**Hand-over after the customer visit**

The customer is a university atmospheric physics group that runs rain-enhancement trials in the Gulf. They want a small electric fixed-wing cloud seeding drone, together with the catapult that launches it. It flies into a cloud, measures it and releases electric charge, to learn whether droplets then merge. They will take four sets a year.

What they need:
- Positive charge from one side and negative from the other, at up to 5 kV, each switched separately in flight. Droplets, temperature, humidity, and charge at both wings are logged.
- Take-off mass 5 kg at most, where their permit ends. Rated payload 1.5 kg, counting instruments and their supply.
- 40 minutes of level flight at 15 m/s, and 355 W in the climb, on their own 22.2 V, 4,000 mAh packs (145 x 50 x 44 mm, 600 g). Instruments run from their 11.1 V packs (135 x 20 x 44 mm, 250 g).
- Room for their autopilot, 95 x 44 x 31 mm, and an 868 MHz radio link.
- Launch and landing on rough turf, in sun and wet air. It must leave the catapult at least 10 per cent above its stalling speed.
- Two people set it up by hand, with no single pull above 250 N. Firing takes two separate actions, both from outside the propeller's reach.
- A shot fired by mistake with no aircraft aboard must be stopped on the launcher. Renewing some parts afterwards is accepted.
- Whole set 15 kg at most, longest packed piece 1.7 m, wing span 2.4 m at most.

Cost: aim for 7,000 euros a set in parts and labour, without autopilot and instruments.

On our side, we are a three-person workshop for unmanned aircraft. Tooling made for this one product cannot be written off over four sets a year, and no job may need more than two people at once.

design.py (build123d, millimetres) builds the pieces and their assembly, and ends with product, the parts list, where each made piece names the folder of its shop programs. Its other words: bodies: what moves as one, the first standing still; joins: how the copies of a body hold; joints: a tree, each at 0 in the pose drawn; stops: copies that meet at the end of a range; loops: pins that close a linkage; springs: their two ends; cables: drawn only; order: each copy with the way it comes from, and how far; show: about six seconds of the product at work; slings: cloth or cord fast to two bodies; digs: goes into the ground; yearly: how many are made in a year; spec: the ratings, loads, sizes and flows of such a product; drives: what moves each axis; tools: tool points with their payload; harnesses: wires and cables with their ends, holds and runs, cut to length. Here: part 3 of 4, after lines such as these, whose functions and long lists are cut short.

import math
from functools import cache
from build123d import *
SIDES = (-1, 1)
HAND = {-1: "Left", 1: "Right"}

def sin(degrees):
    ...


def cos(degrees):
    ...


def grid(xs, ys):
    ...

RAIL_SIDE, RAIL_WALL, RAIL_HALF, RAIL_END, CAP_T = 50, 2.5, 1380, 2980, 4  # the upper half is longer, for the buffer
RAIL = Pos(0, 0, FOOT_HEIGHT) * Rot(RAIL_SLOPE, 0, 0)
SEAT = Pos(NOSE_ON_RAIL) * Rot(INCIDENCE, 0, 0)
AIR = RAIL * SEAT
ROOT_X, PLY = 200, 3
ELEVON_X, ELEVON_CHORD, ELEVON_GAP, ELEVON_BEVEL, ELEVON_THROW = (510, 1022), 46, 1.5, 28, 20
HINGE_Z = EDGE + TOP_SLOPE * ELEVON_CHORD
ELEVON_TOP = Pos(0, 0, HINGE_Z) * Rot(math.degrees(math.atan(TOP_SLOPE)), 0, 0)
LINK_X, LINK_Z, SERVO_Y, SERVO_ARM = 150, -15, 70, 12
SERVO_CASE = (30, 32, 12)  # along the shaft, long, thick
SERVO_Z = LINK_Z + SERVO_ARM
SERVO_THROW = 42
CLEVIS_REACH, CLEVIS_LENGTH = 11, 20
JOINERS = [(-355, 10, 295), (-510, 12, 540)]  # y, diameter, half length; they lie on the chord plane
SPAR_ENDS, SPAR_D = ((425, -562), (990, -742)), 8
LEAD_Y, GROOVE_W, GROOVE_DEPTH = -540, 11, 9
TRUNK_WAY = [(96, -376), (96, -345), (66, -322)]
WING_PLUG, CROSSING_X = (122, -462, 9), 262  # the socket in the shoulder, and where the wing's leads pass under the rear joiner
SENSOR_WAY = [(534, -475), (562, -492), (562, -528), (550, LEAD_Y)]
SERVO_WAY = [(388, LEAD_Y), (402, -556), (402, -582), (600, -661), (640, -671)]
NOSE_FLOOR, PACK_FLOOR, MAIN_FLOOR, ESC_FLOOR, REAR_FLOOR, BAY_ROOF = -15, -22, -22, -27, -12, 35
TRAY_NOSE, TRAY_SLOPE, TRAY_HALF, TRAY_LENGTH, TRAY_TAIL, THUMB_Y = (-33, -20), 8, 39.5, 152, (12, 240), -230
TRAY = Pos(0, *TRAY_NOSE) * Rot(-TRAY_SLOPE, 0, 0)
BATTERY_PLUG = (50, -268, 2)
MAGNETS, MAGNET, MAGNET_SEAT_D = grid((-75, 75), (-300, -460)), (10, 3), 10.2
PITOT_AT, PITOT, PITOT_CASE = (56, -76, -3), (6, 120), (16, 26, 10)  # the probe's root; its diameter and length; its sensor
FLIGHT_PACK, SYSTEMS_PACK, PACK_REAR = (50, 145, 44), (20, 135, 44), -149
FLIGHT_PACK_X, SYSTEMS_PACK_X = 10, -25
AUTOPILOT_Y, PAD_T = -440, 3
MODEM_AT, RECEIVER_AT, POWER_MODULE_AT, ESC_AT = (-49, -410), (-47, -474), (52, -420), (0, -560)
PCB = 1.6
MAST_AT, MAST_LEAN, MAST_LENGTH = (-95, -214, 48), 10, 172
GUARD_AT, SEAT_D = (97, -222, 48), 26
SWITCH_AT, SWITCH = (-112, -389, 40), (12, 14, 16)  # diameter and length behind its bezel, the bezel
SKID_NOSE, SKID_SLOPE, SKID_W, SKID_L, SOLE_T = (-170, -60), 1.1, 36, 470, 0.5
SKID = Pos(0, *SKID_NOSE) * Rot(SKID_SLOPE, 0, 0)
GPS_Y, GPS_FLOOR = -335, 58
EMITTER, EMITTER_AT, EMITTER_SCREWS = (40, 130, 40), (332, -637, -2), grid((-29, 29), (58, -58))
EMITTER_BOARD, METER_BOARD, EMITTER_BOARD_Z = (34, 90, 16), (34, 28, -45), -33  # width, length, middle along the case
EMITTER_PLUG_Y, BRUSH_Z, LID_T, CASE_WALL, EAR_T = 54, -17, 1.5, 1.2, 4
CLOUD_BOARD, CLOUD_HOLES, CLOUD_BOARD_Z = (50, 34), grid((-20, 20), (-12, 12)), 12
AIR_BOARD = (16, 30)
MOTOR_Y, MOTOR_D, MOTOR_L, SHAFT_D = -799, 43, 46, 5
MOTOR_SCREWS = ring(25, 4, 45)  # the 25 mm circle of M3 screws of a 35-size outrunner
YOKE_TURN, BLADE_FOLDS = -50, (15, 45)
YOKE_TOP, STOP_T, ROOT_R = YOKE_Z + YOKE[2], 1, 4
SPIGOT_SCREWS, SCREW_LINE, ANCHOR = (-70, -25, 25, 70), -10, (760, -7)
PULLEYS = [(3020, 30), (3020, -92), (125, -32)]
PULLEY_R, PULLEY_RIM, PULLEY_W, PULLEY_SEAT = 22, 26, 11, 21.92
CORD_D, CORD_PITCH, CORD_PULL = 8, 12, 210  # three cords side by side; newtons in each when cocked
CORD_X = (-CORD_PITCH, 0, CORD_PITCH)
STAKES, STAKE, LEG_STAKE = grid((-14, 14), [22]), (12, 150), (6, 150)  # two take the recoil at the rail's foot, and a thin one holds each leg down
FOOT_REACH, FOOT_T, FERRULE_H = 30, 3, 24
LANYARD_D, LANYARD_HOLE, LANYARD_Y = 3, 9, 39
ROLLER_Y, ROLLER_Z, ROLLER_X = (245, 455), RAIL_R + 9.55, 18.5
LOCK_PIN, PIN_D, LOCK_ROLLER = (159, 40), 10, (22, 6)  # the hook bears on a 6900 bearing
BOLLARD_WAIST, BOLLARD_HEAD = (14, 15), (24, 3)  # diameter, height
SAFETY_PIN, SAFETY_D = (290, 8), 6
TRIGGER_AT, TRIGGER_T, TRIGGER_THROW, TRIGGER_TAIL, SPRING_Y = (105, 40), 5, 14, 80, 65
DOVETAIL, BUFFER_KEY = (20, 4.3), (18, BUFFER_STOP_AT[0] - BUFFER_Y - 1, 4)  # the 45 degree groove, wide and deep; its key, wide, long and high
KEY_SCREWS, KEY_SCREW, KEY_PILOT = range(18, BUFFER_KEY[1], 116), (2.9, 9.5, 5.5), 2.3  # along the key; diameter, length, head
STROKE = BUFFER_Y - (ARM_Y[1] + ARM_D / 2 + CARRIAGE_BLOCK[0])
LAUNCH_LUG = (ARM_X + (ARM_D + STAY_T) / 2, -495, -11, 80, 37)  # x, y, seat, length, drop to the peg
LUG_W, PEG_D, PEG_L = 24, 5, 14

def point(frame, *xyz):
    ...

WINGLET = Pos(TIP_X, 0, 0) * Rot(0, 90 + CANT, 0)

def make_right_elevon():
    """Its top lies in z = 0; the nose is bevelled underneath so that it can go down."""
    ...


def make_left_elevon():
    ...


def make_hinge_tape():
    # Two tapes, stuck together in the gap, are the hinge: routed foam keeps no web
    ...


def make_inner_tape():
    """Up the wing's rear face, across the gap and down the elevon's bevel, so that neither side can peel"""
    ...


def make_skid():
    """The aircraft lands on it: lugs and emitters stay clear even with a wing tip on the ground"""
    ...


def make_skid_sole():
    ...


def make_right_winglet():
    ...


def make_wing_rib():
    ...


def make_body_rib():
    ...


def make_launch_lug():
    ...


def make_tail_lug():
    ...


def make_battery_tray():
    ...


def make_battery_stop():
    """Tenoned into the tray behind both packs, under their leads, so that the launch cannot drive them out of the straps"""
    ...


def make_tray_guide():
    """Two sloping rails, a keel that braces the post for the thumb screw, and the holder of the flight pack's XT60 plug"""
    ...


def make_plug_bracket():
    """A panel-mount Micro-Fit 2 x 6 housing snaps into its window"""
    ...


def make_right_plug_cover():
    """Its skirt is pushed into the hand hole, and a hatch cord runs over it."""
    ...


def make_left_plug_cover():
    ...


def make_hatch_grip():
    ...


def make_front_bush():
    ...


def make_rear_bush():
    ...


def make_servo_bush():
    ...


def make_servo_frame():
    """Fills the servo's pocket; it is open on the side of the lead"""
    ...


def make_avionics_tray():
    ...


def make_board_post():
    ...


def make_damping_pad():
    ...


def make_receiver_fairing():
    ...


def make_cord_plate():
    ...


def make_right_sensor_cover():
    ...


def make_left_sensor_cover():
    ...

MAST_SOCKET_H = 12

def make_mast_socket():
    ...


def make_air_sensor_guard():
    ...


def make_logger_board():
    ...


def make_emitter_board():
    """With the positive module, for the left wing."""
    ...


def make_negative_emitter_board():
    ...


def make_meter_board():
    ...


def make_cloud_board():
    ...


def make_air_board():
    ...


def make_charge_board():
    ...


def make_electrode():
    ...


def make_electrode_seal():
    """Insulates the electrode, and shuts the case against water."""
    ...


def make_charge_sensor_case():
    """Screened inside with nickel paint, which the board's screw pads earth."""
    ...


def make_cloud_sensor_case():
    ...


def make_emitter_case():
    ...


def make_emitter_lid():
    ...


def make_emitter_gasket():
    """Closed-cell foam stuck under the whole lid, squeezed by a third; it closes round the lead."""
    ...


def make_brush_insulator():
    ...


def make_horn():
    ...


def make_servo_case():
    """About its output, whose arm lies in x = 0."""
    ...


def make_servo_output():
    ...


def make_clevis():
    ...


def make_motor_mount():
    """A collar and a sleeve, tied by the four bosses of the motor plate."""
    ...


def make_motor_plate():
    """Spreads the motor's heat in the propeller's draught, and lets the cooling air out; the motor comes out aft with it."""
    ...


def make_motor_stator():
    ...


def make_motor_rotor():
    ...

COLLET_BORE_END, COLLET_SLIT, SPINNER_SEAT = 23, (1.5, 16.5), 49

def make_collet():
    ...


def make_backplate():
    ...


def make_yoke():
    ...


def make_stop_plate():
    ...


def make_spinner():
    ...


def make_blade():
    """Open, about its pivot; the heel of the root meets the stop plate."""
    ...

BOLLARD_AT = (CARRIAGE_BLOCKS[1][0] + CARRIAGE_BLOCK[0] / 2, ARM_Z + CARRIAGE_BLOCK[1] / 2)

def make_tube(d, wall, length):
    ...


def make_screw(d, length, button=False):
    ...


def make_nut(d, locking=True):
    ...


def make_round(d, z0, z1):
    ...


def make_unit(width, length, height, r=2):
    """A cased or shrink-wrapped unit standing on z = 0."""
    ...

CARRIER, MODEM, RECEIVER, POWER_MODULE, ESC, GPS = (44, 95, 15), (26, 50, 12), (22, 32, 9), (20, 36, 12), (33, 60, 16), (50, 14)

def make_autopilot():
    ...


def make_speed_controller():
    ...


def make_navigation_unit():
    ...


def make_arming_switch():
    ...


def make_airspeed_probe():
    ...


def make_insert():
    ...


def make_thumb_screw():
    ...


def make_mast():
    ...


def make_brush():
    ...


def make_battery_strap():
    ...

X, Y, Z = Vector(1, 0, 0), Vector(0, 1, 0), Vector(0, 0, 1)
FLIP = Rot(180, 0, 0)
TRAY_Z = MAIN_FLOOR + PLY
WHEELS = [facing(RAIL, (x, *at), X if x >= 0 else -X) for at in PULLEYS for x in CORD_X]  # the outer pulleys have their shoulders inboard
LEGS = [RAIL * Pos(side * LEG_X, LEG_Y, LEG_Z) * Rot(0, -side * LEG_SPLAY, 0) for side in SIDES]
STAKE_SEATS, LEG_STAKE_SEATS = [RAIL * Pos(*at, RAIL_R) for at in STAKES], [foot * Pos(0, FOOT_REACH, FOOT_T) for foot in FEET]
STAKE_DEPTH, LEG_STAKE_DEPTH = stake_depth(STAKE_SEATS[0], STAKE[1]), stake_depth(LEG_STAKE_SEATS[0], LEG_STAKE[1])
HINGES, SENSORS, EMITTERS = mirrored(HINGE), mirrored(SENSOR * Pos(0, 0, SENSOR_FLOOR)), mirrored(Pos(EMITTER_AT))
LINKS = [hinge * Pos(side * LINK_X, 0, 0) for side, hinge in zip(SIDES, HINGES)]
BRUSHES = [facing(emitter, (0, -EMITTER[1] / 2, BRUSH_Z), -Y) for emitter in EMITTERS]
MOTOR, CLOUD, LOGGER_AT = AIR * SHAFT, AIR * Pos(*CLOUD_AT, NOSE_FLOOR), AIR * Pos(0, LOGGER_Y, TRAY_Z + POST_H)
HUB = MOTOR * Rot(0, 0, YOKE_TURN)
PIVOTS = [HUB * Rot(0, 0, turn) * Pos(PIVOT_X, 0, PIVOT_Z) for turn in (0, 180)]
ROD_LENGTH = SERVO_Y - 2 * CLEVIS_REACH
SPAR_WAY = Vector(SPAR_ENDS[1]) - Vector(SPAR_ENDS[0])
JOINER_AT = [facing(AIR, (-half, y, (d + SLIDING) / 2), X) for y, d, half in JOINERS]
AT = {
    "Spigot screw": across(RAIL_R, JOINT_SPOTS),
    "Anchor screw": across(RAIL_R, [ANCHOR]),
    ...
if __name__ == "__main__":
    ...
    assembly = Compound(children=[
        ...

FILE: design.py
        AIR * WINGLET * make_right_winglet(),  # Right winglet-1
        HINGES[0] * ELEVON_TOP * make_left_elevon(),  # Left elevon-1
        HINGES[1] * ELEVON_TOP * make_right_elevon(),  # Right elevon-1
        *[at * make_hinge_tape() for at in AT["Hinge tape"]],  # Hinge tape
        *[at * make_inner_tape() for at in AT["Inner tape"]],  # Inner tape
        AIR * SKID * make_skid(),  # Skid-1
        AIR * SKID * Pos(0, 0, -SOLE_T) * make_skid_sole(),  # Skid sole-1
        AIR * make_left_plug_cover(),  # Left plug cover-1
        AIR * make_right_plug_cover(),  # Right plug cover-1
        *[at * make_plug_bracket() for at in AT["Plug bracket"]],  # Plug bracket
        AIR * make_hatch_grip(),  # Hatch grip-1
        AIR * make_left_sensor_cover(),  # Left sensor cover-1
        AIR * make_right_sensor_cover(),  # Right sensor cover-1
        AIR * make_receiver_fairing(),  # Receiver fairing-1
        AIR * make_cord_plate(),  # Cord plate-1
        *[at * make_round(MAGNET[0], 0, MAGNET[1]) for at in AT["Ledge magnet"]],  # Ledge magnet
        *[at * make_round(MAGNET[0], 0, MAGNET[1]) for at in AT["Hatch magnet"]],  # Hatch magnet
        *[at * make_body_rib() for at in AT["Body rib"]],  # Body rib
        *[at * make_wing_rib() for at in AT["Wing rib"]],  # Wing rib
        *[at * make_screw(4, 12) for at in AT["Rib bolt"]],  # Rib bolt
        *[at * make_nut(4) for at in AT["Rib nut"]],  # Rib nut
        JOINER_AT[0] * make_tube(JOINERS[0][1], 1, 2 * JOINERS[0][2]),  # Front joiner-1
        JOINER_AT[1] * make_tube(JOINERS[1][1], 1, 2 * JOINERS[1][2]),  # Rear joiner-1
        *[at * make_tube(SPAR_D, 1, round(SPAR_WAY.length)) for at in AT["Spar"]],  # Spar
        *[at * make_launch_lug() for at in AT["Launch lug"]],  # Launch lug
        *[at * make_tail_lug() for at in AT["Tail lug"]],  # Tail lug
        *[at * make_round(PEG_D, 0, PEG_L) for at in AT["Launch peg"]],  # Launch peg
        *[at * make_horn() for at in AT["Horn"]],  # Horn
        *[at * make_servo_case() for at in AT["Servo case"]],  # Servo case
        *[at * make_servo_output() for at in AT["Servo output"]],  # Servo output
        *[at * make_servo_frame() for at in AT["Servo frame"]],  # Servo frame
        *[at * make_screw(2.2, 6.5, True) for at in AT["Servo screw"]],  # Servo screw
        *[at * make_servo_bush() for at in AT["Servo bush"]],  # Servo bush
        *[at * make_screw(3, 20, True) for at in AT["Servo bolt"]],  # Servo bolt
        *[at * make_nut(3) for at in AT["Servo nut"]],  # Servo nut
        *[at * make_round(2, -ROD_LENGTH, 0) for at in AT["Pushrod"]],  # Pushrod
        *[at * make_clevis() for at in AT["Clevis"]],  # Clevis
        *[at * make_nut(2, False) for at in AT["Clevis nut"]],  # Clevis nut
        *[at * make_round(2, 0, 6) for at in AT["Clevis pin"]],  # Clevis pin

        *[at * make_charge_sensor_case() for at in AT["Charge sensor case"]],  # Charge sensor case
        *[at * make_charge_board() for at in AT["Charge board"]],  # Charge board
        *[at * make_electrode() for at in AT["Electrode"]],  # Electrode
        *[at * make_electrode_seal() for at in AT["Electrode seal"]],  # Electrode seal
        *[at * make_screw(2.2, 6.5, True) for at in AT["Charge board screw"]],  # Charge board screw
        *[at * make_emitter_case() for at in AT["Emitter case"]],  # Emitter case
        *[at * make_emitter_lid() for at in AT["Emitter lid"]],  # Emitter lid
        *[at * make_emitter_gasket() for at in AT["Emitter gasket"]],  # Emitter gasket
        *[at * make_front_bush() for at in AT["Front bush"]],  # Front bush
        *[at * make_rear_bush() for at in AT["Rear bush"]],  # Rear bush
        EMITTERS[0] * Pos(0, 0, EMITTER_BOARD_Z) * make_emitter_board(),  # Emitter board-1
        EMITTERS[1] * Pos(0, 0, EMITTER_BOARD_Z) * make_negative_emitter_board(),  # Negative emitter board-1
        *[at * make_meter_board() for at in AT["Meter board"]],  # Meter board
        *[at * make_screw(2.2, 6.5, True) for at in AT["Emitter board screw"]],  # Emitter board screw
        *[at * make_brush_insulator() for at in AT["Brush insulator"]],  # Brush insulator
        *[at * make_brush() for at in AT["Brush"]],  # Brush
        *[at * make_nut(8, False) for at in AT["Insulator nut"]],  # Insulator nut
        *[at * make_tube(7, 1.9, 0.5) for at in AT["Emitter washer"]],  # Emitter washer
        *[at * make_screw(3, 30, True) for at in AT["Emitter front screw"]],  # Emitter front screw
        *[at * make_screw(3, 16, True) for at in AT["Emitter rear screw"]],  # Emitter rear screw
        *[at * make_nut(3) for at in AT["Emitter nut"]],  # Emitter nut
        AIR * make_tray_guide(),  # Tray guide-1
        AIR * TRAY * Pos(0, THUMB_Y) * make_insert(),  # Tray insert-1
        AIR * TRAY * make_battery_tray(),  # Battery tray-1
        AIR * TRAY * Pos(0, PACK_REAR) * Plane.XZ.location * make_battery_stop(),  # Battery stop-1
        AIR * TRAY * Pos(0, THUMB_Y, PLY) * make_thumb_screw(),  # Thumb screw-1
        AIR * Pos(0, 0, MAIN_FLOOR) * make_avionics_tray(),  # Avionics tray-1
        AIR * TRAY * Pos(FLIGHT_PACK_X, PACK_REAR + FLIGHT_PACK[1] / 2, PLY) * make_unit(*FLIGHT_PACK),  # Flight battery-1
        AIR * TRAY * Pos(SYSTEMS_PACK_X, PACK_REAR + SYSTEMS_PACK[1] / 2, PLY) * make_unit(*SYSTEMS_PACK),  # Systems battery-1
        *[at * make_battery_strap() for at in AT["Battery strap"]],  # Battery strap
        *[at * make_board_post() for at in AT["Board post"]],  # Board post
        LOGGER_AT * make_logger_board(),  # Logger board-1
        *[at * make_screw(2.2, 6.5, True) for at in AT["Logger screw"]],  # Logger screw
        AIR * Pos(0, AUTOPILOT_Y, TRAY_Z) * make_damping_pad(),  # Damping pad-1
        AIR * Pos(0, AUTOPILOT_Y, TRAY_Z + PAD_T) * make_autopilot(),  # Autopilot-1
        AIR * Pos(*MODEM_AT, TRAY_Z) * make_unit(*MODEM),  # Modem-1
        AIR * Pos(*RECEIVER_AT, TRAY_Z) * make_unit(*RECEIVER),  # Receiver-1
        AIR * Pos(*POWER_MODULE_AT, TRAY_Z) * make_unit(*POWER_MODULE),  # Power module-1
        AIR * Pos(SWITCH_AT) * make_arming_switch(),  # Arming switch-1
        AIR * Pos(PITOT_AT) * make_airspeed_probe(),  # Airspeed probe-1
        AIR * Pos(*ESC_AT, ESC_FLOOR) * make_speed_controller(),  # Speed controller-1
        AIR * Pos(0, GPS_Y, GPS_FLOOR) * make_navigation_unit(),  # Navigation unit-1
        CLOUD * make_cloud_sensor_case(),  # Cloud sensor case-1
        CLOUD * Pos(0, 0, CLOUD_BOARD_Z + PCB) * Rot(0, 180, 0) * make_cloud_board(),  # Cloud board-1
        *[at * make_screw(2.2, 6.5, True) for at in AT["Cloud board screw"]],  # Cloud board screw
        AIR * Pos(GUARD_AT) * make_air_sensor_guard(),  # Air sensor guard-1
        AIR * Pos(GUARD_AT) * Pos(0, PCB, AIR_BOARD[1] / 2 + 1) * Rot(90, 0, 0) * make_air_board(),  # Air board-1
        AIR * Pos(MAST_AT) * make_mast_socket(),  # Mast socket-1
        AIR * Pos(MAST_AT) * make_mast(),  # Mast-1
        AIR * Pos(MAST_AT) * Pos(0, 0, MAST_SOCKET_H - 3) * FLIP * make_nut(6.35, False),  # Mast nut-1
        MOTOR * make_motor_mount(),  # Motor mount-1
        MOTOR * make_motor_plate(),  # Motor plate-1
        *[at * make_screw(2.9, 13, True) for at in AT["Motor plate screw"]],  # Motor plate screw
        MOTOR * make_motor_stator(),  # Motor stator-1
        HUB * make_motor_rotor(),  # Motor rotor-1
        *[at * make_screw(3, 8, True) for at in AT["Motor screw"]],  # Motor screw
        HUB * make_collet(),  # Collet-1
        HUB * make_backplate(),  # Backplate-1
        HUB * make_yoke(),  # Yoke-1
        HUB * Pos(0, 0, YOKE_TOP) * make_stop_plate(),  # Stop plate-1
        HUB * Pos(0, 0, YOKE_TOP + STOP_T) * make_tube(16, 3.8, 1.6),  # Propeller washer-1
        HUB * Pos(0, 0, YOKE_TOP + STOP_T + 1.6) * make_nut(8),  # Propeller nut-1
        HUB * make_spinner(),  # Spinner-1
        HUB * Pos(0, 0, SPINNER_SEAT) * make_screw(3, 16),  # Spinner screw-1
        *[at * make_blade() for at in AT["Blade"]],  # Blade
        *[at * make_screw(3, 20) for at in AT["Blade screw"]],  # Blade screw
        *[at * make_nut(3) for at in AT["Blade nut"]],  # Blade nut
    ])


# ---- Pieces
def made(material, finish, **words):
    return {"material": material, "finish": finish, **words}


def unit(name, grams, finish, material="ABS", **words):
    return {"bought": name, "grams": grams, "finish": finish, "material": material, **words}


def thread(male, d, pitch, start, end):
    return {"male": male, "d": d, "pitch": pitch, "from": start, "to": end}


ALLOY, PROFILE, STAINLESS, ACETAL = "aluminium 6061-T6", "aluminium 6063-T6", "stainless steel 304", "acetal (POM)"
WHITE, GREY, BLACK = "#f2f3f4 plastic", "#a9b1b8 plastic", "#1b1b22 anodised aluminium"
OUTRUNNER = "brushless outrunner motor 3520, 550 rpm/V, 22.2 V 900 W, shielded ball bearings"
SERVO = "sealed wing servo 5 V 0.5 N m, metal gears 250:1, ball bearing, potentiometer"
PIECES = {
    "Lower rail": made(PROFILE, BLACK),
    "Upper rail": made(PROFILE, BLACK),
    "Rail cap": unit("ribbed plug for 50 x 50 x 2.5 tube, with a 10 mm hole", 14, "black plastic", "HDPE"),
    "Spigot": made(ALLOY, "aluminium"),
    "Spigot screw": {"bought": "ISO7380 M6x10"},
    "Anchor pin": made(STAINLESS, "stainless steel"),
    "Anchor screw": {"bought": "ISO7380 M6x12"},
    "Foot cheek": made(ALLOY, BLACK),
    "Head cheek": made(ALLOY, "#8c2030 anodised aluminium"),
    "Cheek bolt": {"bought": "ISO4762 M6x70"},
    "Cheek nut": {"bought": "ISO7040 M6"},
    "Axle": {"bought": "ISO4762 M8x70"},
    "Axle nut": {"bought": "ISO7040 M8"},
    "Pulley": made(ACETAL, "black plastic"),
    "Pulley outer ring": {"bought": "BEARING 608"},
    "Pulley inner ring": {"bought": "BEARING 608"},
    "Pulley spacer": made(ALLOY, "aluminium"),
    "Bearing spacer": made(ALLOY, "aluminium"),
    "Trigger": made("structural steel S355", "black paint"),
    "Trigger spacer": made(ALLOY, BLACK),
    "Trigger spring": made(STAINLESS, "stainless steel"),
    "Spring seat screw": {"bought": "TAPPING 4.2x9.5"},
    "Head block": made(ALLOY, "aluminium"),
    "Head block screw": {"bought": "ISO4762 M5x12"},
    "Leg plate": made(ALLOY, "aluminium"),
    "Leg plate screw": {"bought": "ISO4762 M5x20"},
    "Leg socket": made(ALLOY, "#4d6470 anodised aluminium"),
    "Leg": made(PROFILE, "aluminium"),
    "Leg cap": unit("ribbed plug for 16 x 1.5 tube", 1, "black plastic", "HDPE"),
    "Ferrule": unit("rubber ferrule for 16 mm tube", 8, "grey rubber", "rubber"),
    "Foot plate": made(ALLOY, "aluminium"),
    "Stake": unit("ground stake 12 x 150, 7075 rod with head and point", 46, BLACK, "aluminium"),
    "Leg stake": unit("ground stake 6 x 150, 7075 rod with head and point", 12, "aluminium", "aluminium"),
    "Leg bolt": {"bought": "ISO4762 M5x40"},
    "Leg nut": {"bought": "ISO7040 M5"},
    "Buffer key": made(ALLOY, BLACK),
    "Key screw": unit("countersunk tapping screw ISO 14586 ST2.9 x 9.5, stainless", 0.5, "stainless steel", "stainless steel",
                      threads=[thread(True, KEY_SCREW[0], -1.1, Z * -2, Z * -KEY_SCREW[1])]),
    "Buffer": made("foam", "#a99c8e foam"),
    "Buffer plate": made(ALLOY, BLACK),
    "Buffer nose": made("foam", "#34323a foam"),
    "Striker": made(ALLOY, BLACK),
    "Buffer stop": made(ALLOY, "#8c2030 anodised aluminium"),
    "Safety pin": made(STAINLESS, "stainless steel"),
    "Carriage plate": made(ALLOY, "#5c2018 anodised aluminium"),
    "Carriage block": made(ALLOY, BLACK),
    "Carriage screw": {"bought": "ISO4762 M5x12"},
    "Carriage pin": made(STAINLESS, "stainless steel"),
    "Carriage pin screw": {"bought": "ISO7380 M6x12"},
    "Lock outer ring": {"bought": "BEARING 6900"},
    "Lock inner ring": {"bought": "BEARING 6900"},
    "Lock spacer": made(ALLOY, BLACK),
    "Bollard": made(ALLOY, BLACK),
    "Bollard screw": {"bought": "ISO4762 M8x30"},
    "Guide pad": made(ACETAL, "black plastic"),
    "Guide screw": {"bought": "ISO10642 M3x16"},
    "Guide nut": {"bought": "ISO10511 M3"},
    "Roller": {"bought": "BEARING 626"},
    "Roller spacer": made(ALLOY, "aluminium"),
    "Roller bolt": {"bought": "ISO4762 M6x25"},
    "Roller nut": {"bought": "ISO7040 M6"},
    "Cradle arm": made(ALLOY, "#33201c anodised aluminium"),
    "Arm screw": {"bought": "ISO4026 M5x25"},
    "Cradle stay": made(ALLOY, BLACK),
    "Cradle boom": made(ALLOY, BLACK),
    "Fork bolt": {"bought": "ISO4762 M4x30"},
    "Stay bolt": {"bought": "ISO4762 M4x25"},
    "Stay nut": {"bought": "ISO10511 M4"},
    "Lower body": made("foam", WHITE),
    "Upper body": made("foam", WHITE),
    "Hatch": made("foam", WHITE),
    "Left wing": made("foam", WHITE),
    "Right wing": made("foam", WHITE),
    "Left spar cover": made("foam", WHITE),
    "Right spar cover": made("foam", WHITE),
    "Left winglet": made("foam", "#5c2226 plastic"),
    "Right winglet": made("foam", "#0b8f2a plastic"),
    "Left elevon": made("foam", WHITE),
    "Right elevon": made("foam", WHITE),
    "Hinge tape": made("PET", "#858782 plastic", flexible=True),
    "Inner tape": unit("polyester hinge tape 16 x 0.05, 510 long", 0.6, "#858782 plastic", "PET", flexible=True),
    "Skid": made("foam", WHITE),
    "Skid sole": made("PET", WHITE),
    "Left plug cover": made("resin", "#c9ccd0 plastic"),
    "Right plug cover": made("resin", "#c9ccd0 plastic"),
    "Plug bracket": made("PETG", "black plastic"),
    "Hatch grip": made("PETG", "#4a4a48 plastic"),
    "Left sensor cover": made("resin", GREY),
    "Right sensor cover": made("resin", GREY),
    "Receiver fairing": made("resin", "#86837a plastic"),
    "Cord plate": made("resin", "#e4e8e6 plastic"),
    "Ledge magnet": {"bought": "MAGNET 10x3"},
    "Hatch magnet": {"bought": "MAGNET 10x3"},
    "Body rib": made("plywood", "plywood"),
    "Wing rib": made("plywood", "plywood"),
    "Rib bolt": {"bought": "ISO4762 M4x12"},
    "Rib nut": {"bought": "ISO10511 M4"},
    "Front joiner": unit("carbon tube 10 x 8 x 590", 26, "black plastic", "carbon fibre"),
    "Rear joiner": unit("carbon tube 12 x 10 x 1080", 58, "black plastic", "carbon fibre"),
    "Spar": unit("carbon tube 8 x 6 x 593", 20, "black plastic", "carbon fibre"),
    "Launch lug": made("PETG", WHITE),
    "Tail lug": made("PETG", WHITE),
    "Launch peg": {"bought": "ISO2338 5x14"},
    "Horn": made("PETG", WHITE),
    "Servo case": unit(SERVO, 25, "black plastic"),
    "Servo output": unit(SERVO, 3, "white plastic"),
    "Servo frame": made("plywood", "plywood"),
    "Servo screw": {"bought": "TAPPING 2.2x6.5"},
    "Servo bush": made("PETG", WHITE),
    "Servo bolt": {"bought": "ISO7380 M3x20"},
    "Servo nut": {"bought": "ISO10511 M3"},
    "Pushrod": {"bought": "ROD M2x48"},
    "Clevis": unit("nylon clevis M2", 0.6, "white plastic", "PA6", threads=[thread(False, 2, 0.4, Z * CLEVIS_LENGTH, Z * (CLEVIS_REACH - 1))]),
    "Clevis nut": {"bought": "ISO4032 M2"},
    "Clevis pin": unit("clevis pin 2 x 6 with knurled ends", 0.15, "stainless steel", "steel"),
    "Charge sensor case": made("PETG", "#666b73 plastic"),
    "Charge board": made("FR4", "green"),
    "Electrode": made("brass C360", "nickel"),
    "Electrode seal": made("PTFE", "white plastic"),
    "Charge board screw": {"bought": "TAPPING 2.2x6.5"},
    "Emitter case": made("PETG", "black plastic"),
    "Emitter lid": made("PET", "black plastic"),
    "Emitter gasket": made("foam", "black foam"),
    "Front bush": made("PETG", WHITE),
    "Rear bush": made("PETG", WHITE),
    "Emitter board": made("FR4", "green"),
    "Negative emitter board": made("FR4", "blue"),
    "Meter board": made("FR4", "green"),
    "Emitter board screw": {"bought": "TAPPING 2.2x6.5"},
    "Brush insulator": made("PTFE", "white plastic"),
    "Brush": unit("carbon fibre ioniser brush in a knurled 3 mm ferrule", 1, "black plastic", "brass"),
    "Insulator nut": unit("nylon nut M8", 0.8, "white plastic", "PA6", threads=[thread(False, 8, 1.25, Z * 0, Z * 6.8)]),
    "Emitter washer": {"bought": "ISO7089 M3"},
    "Emitter front screw": {"bought": "ISO7380 M3x30"},
    "Emitter rear screw": {"bought": "ISO7380 M3x16"},
    "Emitter nut": {"bought": "ISO10511 M3"},
    "Battery tray": made("plywood", "plywood"),
    "Battery stop": made("plywood", "plywood"),
    "Tray guide": made("PETG", "black plastic"),
    "Tray insert": {"bought": "INSERT M4x6"},
    "Thumb screw": unit("knurled thumb screw DIN 464 M4x8, aluminium", 3, "aluminium", "aluminium", threads=[thread(True, 4, 0.7, Z * 0, Z * -8)]),
    "Avionics tray": made("plywood", "plywood"),
    "Flight battery": unit("LiPo battery pack 6S 22.2 V 4000 mAh 30C, XT60, with a 60 A fuse in its positive lead", 600, "#27509b plastic"),
    "Systems battery": unit("LiPo battery pack 3S 11.1 V 3000 mAh, XT30", 250, "#27509b plastic"),
    "Battery strap": unit("hook-and-loop strap 20 x 300", 5, "black fabric", "fabric", flexible=True),
    "Board post": made("PETG", "black plastic"),
    "Logger board": made("FR4", "green"),  # lacquered against damp, its sockets masked
    "Logger screw": {"bought": "TAPPING 2.2x6.5"},
    "Damping pad": made("foam", "grey foam"),
    "Autopilot": unit("cube autopilot on its carrier, 5 V 2.5 W", 75, "#2b2b2e plastic"),
    "Modem": unit("868 MHz telemetry modem, 5 V 1 W", 22, "aluminium"),
    "Receiver": unit("868 MHz radio control receiver, 5 V 0.5 W", 12, "black plastic"),
    "Power module": unit("power module 6S 60 A with current sensor and 5 V 3 A regulator", 24, "black plastic"),
    "Arming switch": unit("sealed arming push switch with lamp", 4, "#7c8084 plastic"),
    "Airspeed probe": unit("pitot-static probe with its digital airspeed sensor, 5 V 0.05 W", 12, "aluminium"),
    "Speed controller": unit("brushless speed controller 6S 60 A with brake and low-voltage cut-off", 55, "#b02a25 anodised aluminium"),
    "Navigation unit": unit("satellite receiver with compass, 5 V 0.3 W", 30, "black plastic"),
    "Cloud sensor case": made("PETG", "black plastic"),
    "Cloud board": made("FR4", "green"),
    "Cloud board screw": {"bought": "TAPPING 2.2x6.5"},
    "Air sensor guard": made("PETG", WHITE),
    "Air board": made("FR4", "green"),
    "Mast socket": made("PETG", WHITE),
    "Mast": unit("868 MHz whip aerial on an SMA bulkhead jack", 22, "#2e3033 plastic", threads=[thread(True, 6.35, 0.706, Z * MAST_SOCKET_H, Z * 2)]),
    "Mast nut": unit("SMA nut 1/4-36", 0.4, "brass", "brass", threads=[thread(False, 6.35, 0.706, Z * 0, Z * 2)]),
    "Motor mount": made("ASA", "black plastic"),
    "Motor plate": made(ALLOY, BLACK),
    "Motor plate screw": {"bought": "TAPPING 2.9x13"},
    "Motor stator": unit(OUTRUNNER, 125, "aluminium", "aluminium", threads=[thread(False, 3, 0.5, (*at, 0), (*at, -7)) for at in MOTOR_SCREWS]),
    "Motor rotor": unit(OUTRUNNER, 85, "blackened steel", "steel"),
    "Motor screw": {"bought": "ISO7380 M3x8"},
    "Collet": made("aluminium 7075-T6", "aluminium"),
    "Backplate": made(ALLOY, "aluminium"),
    "Yoke": made("aluminium 7075-T6", "aluminium"),
    "Stop plate": made("phenolic laminate", "#b5b050 plastic"),
    "Propeller washer": {"bought": "ISO7089 M8"},
    "Propeller nut": {"bought": "ISO7040 M8"},
    "Spinner": made("PETG", "black plastic"),
    "Spinner screw": {"bought": "ISO4762 M3x16"},
    "Blade": unit("folding propeller blade 13 x 8, carbon-filled nylon, 8 mm root", 11, "black plastic", "PA6-GF30"),
    "Blade screw": {"bought": "ISO4762 M3x20"},
    "Blade nut": {"bought": "ISO10511 M3"},
}


def every(*names):
    return [f"{name}-{k + 1}" for name in names for k in range(len(AT.get(name, [0])))]


def share(k, of, *names):
    """The k-th of so many equal shares of each piece's copies."""
    return [copy for name in names for n, copy in enumerate(every(name)) if n * of // len(every(name)) == k]


def run_of(first, last):
    names = list(PIECES)
    return every(*names[names.index(first):names.index(last) + 1])


def way(frame, vector):
    return tuple((frame * Pos(vector)).position - frame.position)


WINGS = list(enumerate(HAND.values()))
EMITTER_BOARDS = every("Emitter board", "Negative emitter board")
STAKING = [  # joint, stake, what its head meets, the place there, depth
    *[(f"{hand.lower()} stake", f"Stake-{k + 1}", "Lower rail-1", STAKE_SEATS[k], STAKE_DEPTH) for k, hand in WINGS],
    *[(f"{hand.lower()} leg stake", f"Leg stake-{k + 1}", f"Foot plate-{k + 1}", LEG_STAKE_SEATS[k], LEG_STAKE_DEPTH) for k, hand in WINGS]]

# ---- Bodies and joins
MOVING = {
    "carriage": [copy for copy in run_of("Carriage plate", "Stay nut") if copy != "Lock outer ring-1"],
    "lock roller": every("Lock outer ring"),
    "trigger": every("Trigger"),
    "safety pin": every("Safety pin"),
    **{name: [stake] for name, stake, *_ in STAKING},
    **{f"pulley {k + 1}": share(k, len(WHEELS), "Pulley", "Pulley outer ring") for k in range(len(WHEELS))},
    "propeller": every("Motor rotor", "Blade screw", "Blade nut") + run_of("Collet", "Spinner screw"),
    **{f"blade {k + 1}": share(k, 2, "Blade") for k in range(2)},
    **{f"{hand.lower()} elevon": [f"{hand} elevon-1", *share(k, 2, "Horn")] for k, hand in WINGS},
    **{f"{hand.lower()} servo": share(k, 2, "Servo output") for k, hand in WINGS},
    **{f"{hand.lower()} pushrod": share(k, 2, "Pushrod", "Clevis", "Clevis nut", "Clevis pin") for k, hand in WINGS},
}
BODIES = {"launcher": [], "aircraft": [c for c in run_of("Lower body", "Motor screw") if not any(c in body for body in MOVING.values())], **MOVING}


def glued(host, copies):
    return [[copy, host, "glue"] for copy in copies]


def paired(first, second, how):
    hosts = every(second)
    return [[copy, host, how] for k, host in enumerate(hosts) for copy in share(k, len(hosts), first)]


JOINS = [
    ["Rail cap-1", "Lower rail-1", "press"], ["Air board-1", "Air sensor guard-1", "glue"],
    ["Collet-1", "Motor rotor-1", "clamp"],  # the propeller nut draws the slit cone into the backplate; no screw crosses the slit
    *paired("Ferrule", "Leg", "press"), *paired("Pulley outer ring", "Pulley", "press"),
    *[[peg, host, "glue"] for peg, host in zip(every("Launch peg"), every("Launch lug", "Tail lug"))],
    # The buffer's joins take contact adhesive, on polyolefin primer on the foam; the blow only presses them
    *glued("Buffer nose-1", ["Striker-1", "Buffer plate-1"]), *glued("Buffer-1", every("Buffer plate")), ["Buffer plate-2", "Buffer stop-1", "glue"],
    *paired("Foot plate", "Ferrule", "glue"),
    *paired("Clevis pin", "Clevis", "press"), *paired("Brush", "Brush insulator", "press"), *paired("Electrode", "Charge board", "solder"),
    *paired("Leg cap", "Leg", "press"),
    *paired("Hatch magnet", "Ledge magnet", "magnet"),  # in flight the four hatch cords hold it down too
    *[[strap, copy, "tie"] for strap, copy in grid(every("Battery strap"), every("Battery tray", "Flight battery", "Systems battery"))],  # hook-and-loop straps
    *paired("Electrode seal", "Charge sensor case", "press"), *paired("Electrode", "Electrode seal", "press"), ["Tray insert-1", "Tray guide-1", "press"],
    *[[f"{hand} plug cover-1", "Upper body-1", "press"] for _, hand in WINGS], ["Skid sole-1", "Skid-1", "glue"], *paired("Emitter gasket", "Emitter lid", "glue"),
    *glued("Lower body-1", every("Upper body", "Launch lug", "Tail lug", "Skid", "Tray guide", "Avionics tray", "Plug bracket", "Airspeed probe", "Body rib", "Motor mount")),
    *glued("Upper body-1", every("Ledge magnet", "Mast socket", "Air sensor guard", "Arming switch", "Body rib", "Motor mount")),
    *glued("Avionics tray-1", every("Board post")),
    *glued("Battery tray-1", every("Battery stop")),  # epoxy
    *glued("Hatch-1", every("Hatch magnet", "Cord plate", "Hatch grip")),
    *[join for k, hand in WINGS for join in (
        *glued(f"{hand} wing-1", every(f"{hand} spar cover", f"{hand} winglet", f"{hand} sensor cover") + share(k, 2, "Wing rib", "Spar", "Hinge tape", "Inner tape")),
        *glued(f"{hand} wing-1", share(k, 2, "Servo frame", "Servo bush", "Front bush", "Rear bush")),
        *glued(f"{hand} elevon-1", share(k, 2, "Horn", "Hinge tape", "Inner tape")))],
    # What follows sits on double-sided tape, and is peeled off to be changed
    *glued("Lower body-1", every("Cloud sensor case", "Speed controller")),
    *glued("Avionics tray-1", every("Damping pad", "Modem", "Receiver", "Power module")),
    *glued("Damping pad-1", every("Autopilot")),
    *glued("Hatch-1", every("Navigation unit", "Receiver fairing")),
    *[join for k, hand in WINGS for join in glued(f"{hand} wing-1", share(k, 2, "Charge sensor case"))],
]


# ---- Joints
def joint(name, kind, on, moves, frame, at, axis, **words):
    return {"name": name, "type": kind, "on": on, "moves": moves, "at": point(frame, *at), "axis": way(frame, axis), **words}


SAFETY_PULL, FLIGHT = 110, 1200
JOINTS = [
    # Each stake stands with its point on the turf, and is driven home with a mallet before the cords are drawn
    # In firm turf the pair at the rail's foot bears about 750 N, and the foot's friction 150 more, against a recoil of 590
    *[joint(name, "slide", "launcher", name, seat, (0, 0, -FOOT_T / 2), Z, range=[-depth, STAKE[1] - depth], comes_out=True) for name, _, _, seat, depth in STAKING],
    joint("safety pin", "slide", "launcher", "safety pin", RAIL, (0, *SAFETY_PIN), -X, range=[0, SAFETY_PULL], loose=True),
    joint("trigger", "hinge", "launcher", "trigger", RAIL, (0, *TRIGGER_AT), X, range=[0, TRIGGER_THROW]),
    joint("launch", "slide", "launcher", "carriage", RAIL, (0, ROLLER_Y[0], 0), Y, range=[0, STROKE], holds_by="load",
          after={"safety pin": SAFETY_PULL, "trigger": TRIGGER_THROW}),
    *[joint(f"pulley {k + 1}", "hinge", "launcher", f"pulley {k + 1}", RAIL, (x, *at), -X) for k, (at, x) in enumerate(grid(PULLEYS, CORD_X))],
    joint("lock roller", "hinge", "carriage", "lock roller", RAIL, (0, *LOCK_PIN), X),
    # The pegs slide out of the forks, and from there on the aircraft flies free
    joint("flight", "slide", "carriage", "aircraft", RAIL, point(SEAT, 0, LAUNCH_LUG[1], LAUNCH_LUG[2] - LAUNCH_LUG[4]), Y, range=[0, FLIGHT], comes_out=True),
    joint("propeller", "hinge", "aircraft", "propeller", MOTOR, (0, 0, -20), Z),
    # Spin opens the blades, and the airflow folds them
    *[joint(f"blade {k + 1}", "hinge", "propeller", f"blade {k + 1}", PIVOTS[k], (0, 0, 0), -Y, range=[-fold, 90 - fold], holds_by="load") for k, fold in enumerate(BLADE_FOLDS)],
    *[j for link, hand in zip(LINKS, ("left", "right")) for j in (
        joint(f"{hand} servo", "hinge", "aircraft", f"{hand} servo", link, (0, SERVO_Y, SERVO_Z), X, range=[-SERVO_THROW, SERVO_THROW]),
        joint(f"{hand} pushrod", "hinge", f"{hand} servo", f"{hand} pushrod", link, (0, SERVO_Y, LINK_Z), X),
        joint(f"{hand} elevon", "hinge", "aircraft", f"{hand} elevon", link, (0, 0, HINGE_Z), X, range=[-ELEVON_THROW, ELEVON_THROW], flexes=f"Hinge tape-{1 + (hand == 'right')}"))],
]


# ---- Order of assembly
def put(copies, frame=None, side=None, travel=60):
    copies = [copies] if isinstance(copies, str) else copies
    return {"put": copies, "from": way(frame, side), "travel": travel} if frame else {"put": copies}


def aside(name, steps, frame, side, travel=80):
    return [{"group": name, "steps": steps}, put(f"@{name}", frame, side, travel)]


def from_sides(name, frame=RAIL, outward=1, travel=60):
    return [put(share(k, 2, name), frame, X * side * outward, travel) for k, side in enumerate(SIDES)]


def axle_steps(k):
    return [put(f"Axle-{k + 1}", RAIL, -X, 90), put(f"Axle nut-{k + 1}", RAIL, X)]


def pulley_steps(k, side):
    (left, right), between = share(k, 3, "Pulley spacer"), share(k, 3, "Bearing spacer")
    steps = [put(left)]
    for n, spacer in enumerate([*between, right], 3 * k + 1):
        wheel = [put(f"Pulley-{n}"), put([f"Pulley outer ring-{n}", f"Pulley inner ring-{n}"], WHEELS[n - 1], Z)]
        steps += [*aside(f"pulley {n}", wheel, RAIL, X), put(spacer, RAIL, X)]
    return aside(f"pulley set {k + 1}", steps, RAIL, side, 120) + axle_steps(k)


def carriage_side_steps(k):
    out, own = X * SIDES[k], lambda name: share(k, 2, name)
    steps = [put(own("Carriage plate")), *[put(own(name), RAIL, -out) for name in ("Guide pad", "Guide screw", "Roller spacer", "Roller", "Roller bolt")],
             put(own("Guide nut"), RAIL, out), put(own("Roller nut"), RAIL, out)]
    return [*aside(f"carriage side {k + 1}", steps, RAIL, out), put(own("Carriage pin screw"), RAIL, out)]


def wing_steps(k, hand):
    own, link, out = lambda *names: share(k, 2, *names), LINKS[k], X * SIDES[k]
    sensor = [put(own("Charge sensor case")), put(own("Electrode seal"), AIR, Z), put(own("Charge board"), AIR, -Z), put(own("Charge board screw"), AIR, -Z), put(own("Electrode"), AIR, Z)]
    emitter = [put(own("Emitter case")), put([EMITTER_BOARDS[k], *own("Meter board")], AIR, Z), put(own("Emitter board screw"), AIR, Z), put(own("Insulator nut"), AIR, Z),
               put(own("Brush insulator"), AIR, -Y), put(own("Brush"), AIR, -Y)]
    pushrod = [put(own("Pushrod")), *[put(own(name)[n], link, end) for name in ("Clevis nut", "Clevis") for n, end in enumerate((-Y, Y))]]
    steps = [put(f"{hand} wing-1"), put(own("Spar"), AIR, -Z), put(own("Wing rib"), AIR, -out), put(f"{hand} winglet-1", AIR, out),
             put(own("Front bush", "Rear bush", "Servo bush"), AIR, Z), put(own("Servo frame"), AIR, -Z), put(own("Servo bolt"), AIR, Z), put(own("Servo nut"), AIR, -Z),
             put(own("Servo case", "Servo output"), AIR, -Z), put(own("Servo screw"), AIR, -Z), put(f"{hand} elevon-1", AIR, Z), put(own("Hinge tape"), AIR, Z),
             put(own("Inner tape"), AIR, -Z), put(own("Horn"), link * ELEVON_TOP, -Z),
             *aside(f"{hand} pushrod", pushrod, AIR, -Z), put(own("Clevis pin"), link, out),
             *aside(f"{hand} charge sensor", sensor, AIR, Z), put(own("Emitter lid"), AIR, -Z), put(own("Emitter gasket"), AIR, -Z), *aside(f"{hand} emitter", emitter, AIR, -Z),
             put(own("Emitter washer"), AIR, Z), put(own("Emitter front screw", "Emitter rear screw"), AIR, Z), put(own("Emitter nut"), AIR, -Z),
             put(f"{hand} sensor cover-1", AIR, Z), put(f"{hand} spar cover-1", AIR, -Z)]
    return aside(f"{hand} wing", steps, AIR, out, 400)


CARRIAGE_STEPS = [
    put(every("Carriage pin")), put(every("Lock outer ring", "Lock inner ring"), RAIL, X), *from_sides("Lock spacer"), *carriage_side_steps(0), *carriage_side_steps(1),
    put(every("Cradle arm"), RAIL, (Y + Z).normalized()), put(every("Carriage block"), RAIL, Z), *from_sides("Carriage screw"), put(every("Arm screw"), RAIL, Y),
    put("Bollard-1", RAIL, Z), put("Bollard screw-1", RAIL, Z),
    *from_sides("Cradle stay"), *from_sides("Cradle boom", outward=-1), *from_sides("Fork bolt"), *from_sides("Stay bolt"), *from_sides("Stay nut", outward=-1, travel=20)]
LAUNCHER_STEPS = [
    put("Lower rail-1"), put("Spring seat screw-1", RAIL, Z),
    put("Rail cap-1", RAIL, -Y), put("Anchor pin-1", RAIL, Y, 660), *from_sides("Anchor screw"),
    put("Spigot-1", RAIL, Y, 160), put("Upper rail-1", RAIL, Y, 160), *from_sides("Spigot screw"),
    *from_sides("Foot cheek"), put(share(0, 2, "Cheek bolt"), RAIL, -X, 90), put(share(0, 2, "Cheek nut"), RAIL, X), *pulley_steps(2, -Z),
    *aside("carriage", CARRIAGE_STEPS, RAIL, Y, RAIL_END),
    put("Trigger spring-1", RAIL, Z), put(every("Trigger spacer"), RAIL, Z), put("Trigger-1", RAIL, Z), *axle_steps(3),
    put("Safety pin-1", RAIL, -X, 130), put("Buffer key-1", RAIL, Z), put(every("Key screw"), RAIL, Z),
    *[put(copy, RAIL, Y, BUFFER_KEY[1] + 60) for copy in ("Striker-1", "Buffer nose-1", "Buffer plate-1", "Buffer-1", "Buffer plate-2")],
    *aside("head", [put("Head block-1"), *from_sides("Head cheek"), put("Buffer stop-1", RAIL, Z), *from_sides("Head block screw"),
                    put("Leg plate-1", RAIL, -Z, 150), put(every("Leg plate screw"), RAIL, -Y),
                    *pulley_steps(0, Y), *pulley_steps(1, Y)], RAIL, Y, 120),
    put(share(1, 2, "Cheek bolt"), RAIL, -X, 90), put(share(1, 2, "Cheek nut"), RAIL, X), put(every("Leg socket"), RAIL, Y, 100),
    *[put(f"{name}-{k + 1}", leg, end, 80) for k, leg in enumerate(LEGS) for name, end in (("Leg", -Z), ("Foot plate", -Z), ("Ferrule", -Z), ("Leg cap", Z))],
    put(every("Leg bolt"), RAIL, -Y), put(every("Leg nut"), RAIL, Y), *[put(stake, seat, Z, 70) for _, stake, _, seat, _ in STAKING]]
TRAY_WAY = [-Y * 245, Z * 100]  # up the guide, over the logger, and out through the hatch
AIRCRAFT_STEPS = [
    put("Lower body-1"),
    *[step for k, copy in enumerate(every("Launch lug", "Tail lug"), 1) for step in aside(f"lug {k}", [put(copy), put(f"Launch peg-{k}", AIR, X)], AIR, -Z)],
    *[put(every(*names), AIR, Z, 100) for names in (
        ("Avionics tray", "Plug bracket", "Airspeed probe"), ("Board post", "Damping pad"), ("Logger board",), ("Logger screw",),
        ("Autopilot", "Modem", "Receiver", "Power module", "Speed controller"))],
    *aside("tray guide", [put("Tray guide-1"), put("Tray insert-1", AIR * TRAY, Z)], AIR, Z), put("Skid-1", AIR, -Z), put("Skid sole-1", AIR, -Z),
    *aside("cloud sensor", [put("Cloud sensor case-1"), put("Cloud board-1", AIR, Z), put(every("Cloud board screw"), AIR, Z)], AIR, Z),
    *aside("motor", [put("Motor plate-1"), put(every("Motor stator", "Motor rotor"), AIR, Y, 90), put(every("Motor screw"), AIR, -Y),
                     put("Motor mount-1", AIR, Y, 90), put(every("Motor plate screw"), AIR, -Y)], AIR, Z),
    *aside("upper body", [put("Upper body-1"), put(every("Ledge magnet", "Arming switch"), AIR, Z, 100),
                          *aside("mast", [put("Mast socket-1"), put("Mast-1", AIR, Z), put("Mast nut-1", AIR, -Z)], AIR, Z),
                          *aside("air sensor", [put("Air sensor guard-1"), put("Air board-1", AIR, -Z)], AIR, Z)], AIR, Z, 120),
    *from_sides("Body rib", AIR), put(every("Front joiner", "Rear joiner"), AIR, X, 800),
    *[step for k, hand in WINGS for step in wing_steps(k, hand)], *from_sides("Rib bolt", AIR, travel=25), *from_sides("Rib nut", AIR, -1, 12),
    put(every("Left plug cover", "Right plug cover"), AIR, Z),
    {"group": "packs", "steps": [put("Battery tray-1"), *[put(copy, AIR * TRAY, Z) for copy in every("Battery stop", "Flight battery", "Systems battery")], {"put": every("Battery strap"), "in_place": "wound"}]},
    {"put": ["@packs"], "path": [way(AIR * TRAY, move) for move in TRAY_WAY]}, put("Thumb screw-1", AIR * TRAY, Z),
    *aside("hatch", [put("Hatch-1"), put(every("Hatch magnet"), AIR, -Z), put(every("Navigation unit", "Cord plate", "Hatch grip"), AIR, Z), put("Receiver fairing-1", AIR, Z)], AIR, Z, 120),
    *aside("propeller", [put("Yoke-1"), *[put(f"{name}-{k + 1}", pivot, side) for k, pivot in enumerate(PIVOTS) for name, side in (("Blade", X), ("Blade screw", Y), ("Blade nut", -Y))],
                         put("Backplate-1", HUB, -Z), put("Collet-1", HUB, -Z), *[put(every(name), HUB, Z) for name in ("Stop plate", "Propeller washer", "Propeller nut")]], HUB, Z),
    put("Spinner-1", HUB, Z), put("Spinner screw-1", HUB, Z)]

# ---- Wiring
# Rails: 22.2 V from the flight battery through the power module to the speed controller: 16 A in the climb, 21 A without end, 40 A for the seconds after launch.
#   A 60 A fuse is soldered into the pack's positive lead, the controller cuts off at low voltage, and both packs are taken out to be charged;
#   5 V 3 A from the power module to autopilot, modem, receiver, airspeed probe and navigation unit;
#   12 V from the systems battery to the logger board, where each branch has its own fuse: a 5 V 2 A regulator for each servo (2 A),
#   each emitter (0.25 A), and 3.3 V for logger and sensors (0.5 A). The autopilot reads this pack too, and when it is low sheds the emitters and returns.
# Motor: speed controller, by the motor leads; the controller senses the rotor through them, and brakes it.
# Servos, emitters, charge sensors: autopilot and logger board, by trunk and wing harness. Cloud and air sensor: logger board, by their leads.
# Stop: the arming switch, or a lost radio link, holds the throttle at zero and opens both emitter relays; the packs' plugs in the hatchway isolate.
# Lock: the autopilot also holds the throttle at zero until the motor is freed by radio from the lanyards' ends.
def socket(copy, by, at, out, row=X, frame=AIR, **words):
    return {"on": copy, "by": by, "at": point(frame, *at), "out": way(frame, out), "row": way(frame, row), **words}


def header(copy, ref):
    return {"board": copy, "ref": ref}


def taped(copy, at, along=Y):
    return {"by": "tape", "on": copy, "at": point(AIR, *at), "along": way(AIR, along)}


def led(*points):
    return [point(AIR, *at) for at in points]


def lead(name, after, first, second, run, size, amps, cores, holds=None, cover=None):
    """Two ends wired pin to pin. cores: 'net colour' for each pin."""
    via = ["a", *run, "b"]
    return {"name": name, "after": after, "ends": {"a": first, "b": second}, "holds": holds or {}, "runs": [{"via": via, "cover": cover} if cover else via],
            "wires": [[net, f"a.{k}", f"b.{k}", f"{size} silicone {colour}", amps] for k, (net, colour) in enumerate(map(str.split, cores.split(", ")), 1)]}


CARRIER_TOP, UNIT_Z, ESC_Z = TRAY_Z + PAD_T + CARRIER[2], TRAY_Z + 6, ESC_FLOOR + 9
GROOVE_Z = GROOVE_DEPTH - 3
WING_CORES = [  # net in the body, net in the wing, its end there, wire, amps
    ("+12V_{}", "+12V", "emitter.1", "AWG26 silicone red", 0.15), ("GND", "GND", "emitter.2", "AWG26 silicone black", 0.15),
    ("CMD_{}", "CMD", "emitter.3", "AWG28 silicone green", 0.01), ("DATA_{}", "DATA", "emitter.4", "AWG28 silicone blue", 0.01),
    ("PWM_{}", "PWM", "servo.1", "AWG24 silicone orange", 0.01), ("+5V_{}", "+5V", "servo.2", "AWG24 silicone red", 1), ("GND", "GND", "servo.3", "AWG24 silicone brown", 1),
    ("+3V3", "+3V3", "sensor.1", "AWG28 silicone red", 0.01), ("GND", "GND", "sensor.2", "AWG28 silicone black", 0.01),
    ("LIN_{}", "LIN", "sensor.3", "AWG28 silicone white", 0.01), ("LOG_{}", "LOG", "sensor.4", "AWG28 silicone yellow", 0.01)]


def port(by, x, y, **words):
    return socket("Autopilot-1", by, (x, AUTOPILOT_Y + y, CARRIER_TOP), Z, **words)

def wing_harnesses(k, hand):
    side, wing, out = SIDES[k], f"{hand} wing-1", X * SIDES[k]
    own = lambda x, y, z=GROOVE_Z: (side * x, y, z)
    along = lambda spots, z=GROOVE_Z - 1: led(*[own(*at, z) for at in spots])
    plug = lambda leaving, **words: socket(f"Plug bracket-{k + 1}", "Micro-Fit 2x6", own(*WING_PLUG), leaving, Y, **words)
    (x, y, _), fork, (_, plug_y, plug_z) = EMITTER_AT, EMITTER_AT[0] - 22, WING_PLUG
    start, end = map(Vector, SERVO_WAY[2:4])
    trunk = {"name": f"{hand} trunk", "after": "@motor",
             "ends": {"logger": header("Logger board-1", f"J{2 + k}"), "root": plug(-out)},
             "holds": {"front": taped("Lower body-1", own(TRUNK_WAY[0][0], -366, -GROOVE_Z))},
             "runs": [["logger", 78, *along(TRUNK_WAY[:0:-1], -4), "front", 122, *led(own(94, -395, 5), own(92, plug_y + 20, plug_z), own(100, plug_y + 2, plug_z)), "root"]],
             "wires": [[net.format(hand[0]), f"logger.{n}", f"root.{n}", wire, amps] for n, (net, _, _, wire, amps) in enumerate(WING_CORES, 1)]}
    # The wing's tail goes in through the ribs as the wing slides on, and is plugged and unlatched by hand under the plug cover
    inside = {"name": f"{hand} wing harness", "after": f"Emitter gasket-{k + 1}",
              "ends": {"root": plug(out, mates=f"{hand} trunk.root", after=f"@{hand} wing"), "emitter": {**header(EMITTER_BOARDS[k], "J1"), "fitted_in_place": True},
                       "sensor": header(f"Charge board-{k + 1}", "J1"),
                       "servo": socket(f"Servo case-{k + 1}", "JST PH 3", (-side * (SERVO_CASE[0] + 3), SERVO_Y, SERVO_Z + 3.5), -out, Y, LINKS[k])},
              "holds": {**{name: taped(wing, own(at, LEAD_Y), X) for name, at in (("first fork", fork), ("second fork", SERVO_WAY[0][0] - 10), ("outer", 515))},
                        "inner": taped(wing, own(238, plug_y, 18), X),
                        **{name: taped(wing, own(*tuple(start + (end - start) * part)[:2]), own(*(end - start).normalized())) for name, part in (("groove", 0.3), ("groove end", 0.9))}},
              "runs": [["root", 118, *led(own(165, plug_y + 14, plug_z), own(ROOT_X, plug_y + 3, 13)), "inner", 143,
                        *led(own(CROSSING_X - 2, plug_y - 10, 10), own(CROSSING_X, -496, -5), own(CROSSING_X + 2, -522, -5), own(CROSSING_X + 20, LEAD_Y, -2)),
                        "first fork", 70, "second fork", 140, "outer", 138, *along(SENSOR_WAY[::-1]), "sensor"],
                       ["first fork", 120, *along([(x, LEAD_Y - 16), (x, y + EMITTER_PLUG_Y + 6)], 3), *along([(x, y + EMITTER_PLUG_Y + 1)], -5), "emitter"],
                       ["second fork", 118, *along(SERVO_WAY[1:3]), "groove", 130, "groove end", 65, "servo"]],
              "wires": [[">".join(dict.fromkeys((net.format(hand[0]), there))), f"root.{n}", pin, wire, amps] for n, (net, there, pin, wire, amps) in enumerate(WING_CORES, 1)]}
    brush = lead(f"{hand} brush lead", f"Brush-{k + 1}", header(f"Meter board-{k + 1}", "J2"),
                 socket(f"Brush-{k + 1}", "solder", (0, 0, -12), -Z, X, BRUSHES[k]), [27], "AWG24 10000 V", 0.001, "TIP white", cover="red sleeve")
    meter = lead(f"{hand} meter link", f"Brush-{k + 1}", header(EMITTER_BOARDS[k], "J2"), header(f"Meter board-{k + 1}", "J1"), [24], "AWG26 10000 V", 0.02, "WAVE_FLOAT yellow, HV red")
    return [trunk, inside, meter, brush]


(POWER_X, POWER_Y), (MODEM_X, MODEM_Y), ESC_FRONT = POWER_MODULE_AT, MODEM_AT, ESC_AT[1] + ESC[1] / 2
HARNESSES = [
    lead("Flight battery lead", "@packs", socket("Flight battery-1", "lead", (FLIGHT_PACK_X + 14, PACK_REAR, 14), -Y, X, AIR * TRAY, pitch=5),
         socket("Tray guide-1", "XT60", BATTERY_PLUG, Y, mates="Power lead.a"), [100, *led((42, -220, -8))], "AWG12", 21, "+22V red, 0V black"),
    lead("Power lead", "@motor", socket("Tray guide-1", "XT60", BATTERY_PLUG, -Y), socket("Power module-1", "lead", (POWER_X, POWER_Y + POWER_MODULE[1] / 2, UNIT_Z), Y, pitch=7),
         [126, *led((52, -322, 3), (53, -355, -8))], "AWG12", 21, "+22V red, 0V black"),
    lead("Controller lead", "@motor", socket("Power module-1", "XT60", (POWER_X, POWER_Y - POWER_MODULE[1] / 2, UNIT_Z), -Y),
         socket("Speed controller-1", "lead", (6, ESC_FRONT, ESC_Z), Y, pitch=7), [36, "floor", 64], "AWG12", 21, "+22V red, 0V black",
         {"floor": taped("Avionics tray-1", (42, -484, TRAY_Z + 4.6))}),
    lead("Motor leads", "@motor", socket("Speed controller-1", "bullet", (0, ESC_FRONT - ESC[1], ESC_Z), -Y, pitch=8, mm2=4),  # 4 mm bullets
         socket("Motor stator-1", "lead", (27.5, MOTOR_Y + 10, 0), Y, Z, pitch=4.8), [150, "duct", 44], "AWG12", 21, "U red, V yellow, W black",
         {"duct": taped("Lower body-1", (28, -745, 0))}),
    lead("Throttle lead", "@motor", socket("Autopilot-1", "Dupont 3", (-10, AUTOPILOT_Y - CARRIER[1] / 2, -6), -Y),
         socket("Speed controller-1", "lead", (-10, ESC_FRONT, ESC_Z), Y, pitch=1.2), [34], "AWG26", 0.02, "THROTTLE white, +5V red, GND black"),
    lead("Autopilot supply", "@motor", socket("Power module-1", "JST GH 6", (POWER_X, POWER_Y + 8, TRAY_Z + POWER_MODULE[2]), Z), port("CLIK-Mate 6", 11, 28),
         [70, *led((32, -412, 20))], "AWG26", 0.6, "+5V red, +5V red, CURRENT white, VOLTAGE yellow, GND black, GND black"),
    lead("Modem lead", "@motor", port("JST GH 6", -12, 28, keyed="label"), socket("Modem-1", "JST GH 6", (MODEM_X, MODEM_Y - 12, TRAY_Z + MODEM[2]), Z, keyed="label"),
         [65, *led((-32, -416, 18))], "AWG28", 0.2, "+5V red, TX>RX green, RX>TX blue, CTS>RTS white, RTS>CTS yellow, GND black"),
    lead("Receiver lead", "@motor", port("JST ZH 3", -12, -34), socket("Receiver-1", "JST ZH 3", (*RECEIVER_AT, TRAY_Z + RECEIVER[2]), Z),
         [60, *led((-30, -474, 14))], "AWG28", 0.1, "SBUS white, +5V red, GND black"),
    lead("Switch lead", "@upper body", port("JST GH 3", -12, -25), socket("Arming switch-1", "lead", (*SWITCH_AT[:2], SWITCH_AT[2] - SWITCH[1]), -Z, pitch=1),
         [85, *led((-30, -460, 16), (-55, -445, 9)), "wall", 85, *led((-104, -430, 14), (-112, -398, 14))], "AWG28", 0.02, "+3V3 red, LAMP yellow, ARM white",
         {"wall": taped("Upper body-1", (-77, -442, 8.8), X)}),
    lead("Airspeed lead", "@motor", socket("Airspeed probe-1", "JST GH 4", (0, -PITOT_CASE[1], 0), -Y, X, AIR * Pos(PITOT_AT)), port("JST GH 4", 15, 42),
         [50, "nose", 120, "rib", 110, "tray", 100, *led((36, -384, -6), (22, -390, 13))], "AWG28", 0.01, "+5V red, SCL yellow, SDA white, GND black",
         {"nose": taped("Lower body-1", (62, -150, NOSE_FLOOR + 1.4)), "rib": taped("Lower body-1", (66, -265, MAIN_FLOOR + 1.4)), "tray": taped("Avionics tray-1", (65, -345, TRAY_Z + 1.4))}),
    lead("Logger link", "@upper body", port("JST GH 6", 2, 42, keyed="label"), header("Logger board-1", "J4"),
         [90, *led((2, -385, 17), (0, -348, 17))], "AWG28", 0.01, "PWM_L orange, EMIT_L blue, GND black, EMIT_R green, PWM_R yellow, PACK white"),
    # Long enough for the hatch to be laid on the wing
    lead("Navigation lead", "@packs", port("JST GH 8", -12, 42), socket("Navigation unit-1", "JST GH 8", (0, GPS_Y - GPS[0] / 2, GPS_FLOOR + 5), -Y, keyed="label"),
         [300, *led((-25, -385, 26), (-50, -350, 32), (-30, -305, 34), (25, -305, 34), (50, -350, 36), (45, -405, 42), (20, -425, 50)), "roof", 70], "AWG28", 0.06,
         "+5V red, TX>RX green, RX>TX blue, SCL yellow, SDA white, PULSE grey, LAMP orange, GND black", {"roof": taped("Hatch-1", (0, -406, GPS_FLOOR - 2.5))}, "black sleeve"),
    {"name": "Aerial cable", "after": "@upper body",
     "ends": {"a": socket("Modem-1", "SMA", (MODEM_X, MODEM_Y + MODEM[1] / 2, UNIT_Z), Y), "b": socket("Mast-1", "lead", (*MAST_AT[:2], MAST_AT[2] + 2), -Z)},
     "holds": {"wall": taped("Upper body-1", (-64.9, -252, 9))},
     "runs": [["a", 128, *led((-52, -355, -8), (-56, -325, 4)), "wall", 92, *led((-60, -226, 12), (-86, -215, 22)), "b"]],
     "cables": [{"kind": "coax", "d": 1.8, "from": "a", "to": "b", "amps": 0.15}]},
    lead("Systems battery lead", "@packs", socket("Systems battery-1", "lead", (SYSTEMS_PACK_X, PACK_REAR, 10), -Y, X, AIR * TRAY, pitch=3), header("Logger board-1", "J1"),
         [132, *led((-24, -245, 12), (-23, -278, 26))], "AWG20", 2, "GND black, VBAT red"),
    lead("Cloud sensor lead", "@motor", header("Cloud board-1", "J1"), header("Logger board-1", "J5"),
         [42, "floor", 125, *led((-52, -245, -2), (-40, -276, 8))], "AWG28", 0.08,
         "+3V3 red, GND black, LAMP_A green, LAMP_B blue, CLOUD white", {"floor": taped("Lower body-1", (-49.5, -183, -20))}),
    lead("Air sensor lead", "@upper body", header("Air board-1", "J1"), header("Logger board-1", "J6"),
         [45, *led((92, -224, 28)), "roof", 100, *led((52, -232, 20), (44, -255, 13), (38, -276, 13))], "AWG28", 0.01,
         "+3V3 red, GND black, SDA green, SCL blue, TEMP white", {"roof": taped("Upper body-1", (72, -226, BAY_ROOF - 1.6), X)}),
    *[harness for k, hand in WINGS for harness in wing_harnesses(k, hand)],
]


# ---- Cords
def along_rail(body, x, y, z, heading=Y):
    return [body, point(RAIL, x, y, z), way(RAIL, heading)]


def round_about(x, centre, radius, angle):
    """Where a cord lies on a pulley or pin, so many degrees on from its top, and its way there."""
    return along_rail("launcher", x, centre[0] + radius * sin(angle), centre[1] + radius * cos(angle), (0, cos(angle), -sin(angle)))


# Three braided shock cords, 3420 long when free: each pulls 210 N at 80 % stretch, and 107 N at 27 % at the buffer. They launch 5 kg at 13.2 m/s.
# To cock it, the slack carriage is latched and pinned and the aircraft seated and armed; then each cord in turn is drawn by its rope eye
# and hung on the bollard. It is let down the same way, so no hand ever moves the carriage against the cords.
EYE_D, EYE_LENGTH = 4, 130


def launch_cord(x):
    turns = ((0, 0), (0, 90), (1, 90), (1, 181), (2, 181), (2, 270), (2, 360))
    return {"d": CORD_D, "finish": "black rubber", "through": [
        along_rail("carriage", x, BOLLARD_AT[0] + EYE_LENGTH, PULLEYS[0][1] + PULLEY_R), *[round_about(x, PULLEYS[k], PULLEY_R, angle) for k, angle in turns],
        *[round_about(x, ANCHOR, (PIN_D + CORD_D) / 2, angle) for angle in (0, 90, 180)], along_rail("launcher", x, ANCHOR[0] - 60, ANCHOR[1], -Y)]}


def cord_eye(k):
    (y, base), r = BOLLARD_AT, (BOLLARD_WAIST[0] + EYE_D) / 2
    z, throat = base + EYE_D * (k + 1), (CORD_X[k], y + EYE_LENGTH, PULLEYS[0][1] + PULLEY_R)
    spots = [(*throat, -Y), (-r, y, z, -Y), (0, y - r, z, X), (r, y, z, Y), (*throat, Y)]
    return {"d": EYE_D, "finish": "black fabric", "through": [along_rail("carriage", *spot) for spot in spots]}


def on_grass(x, y, heading):
    return ["launcher", (x, y, LANYARD_D / 2), heading]
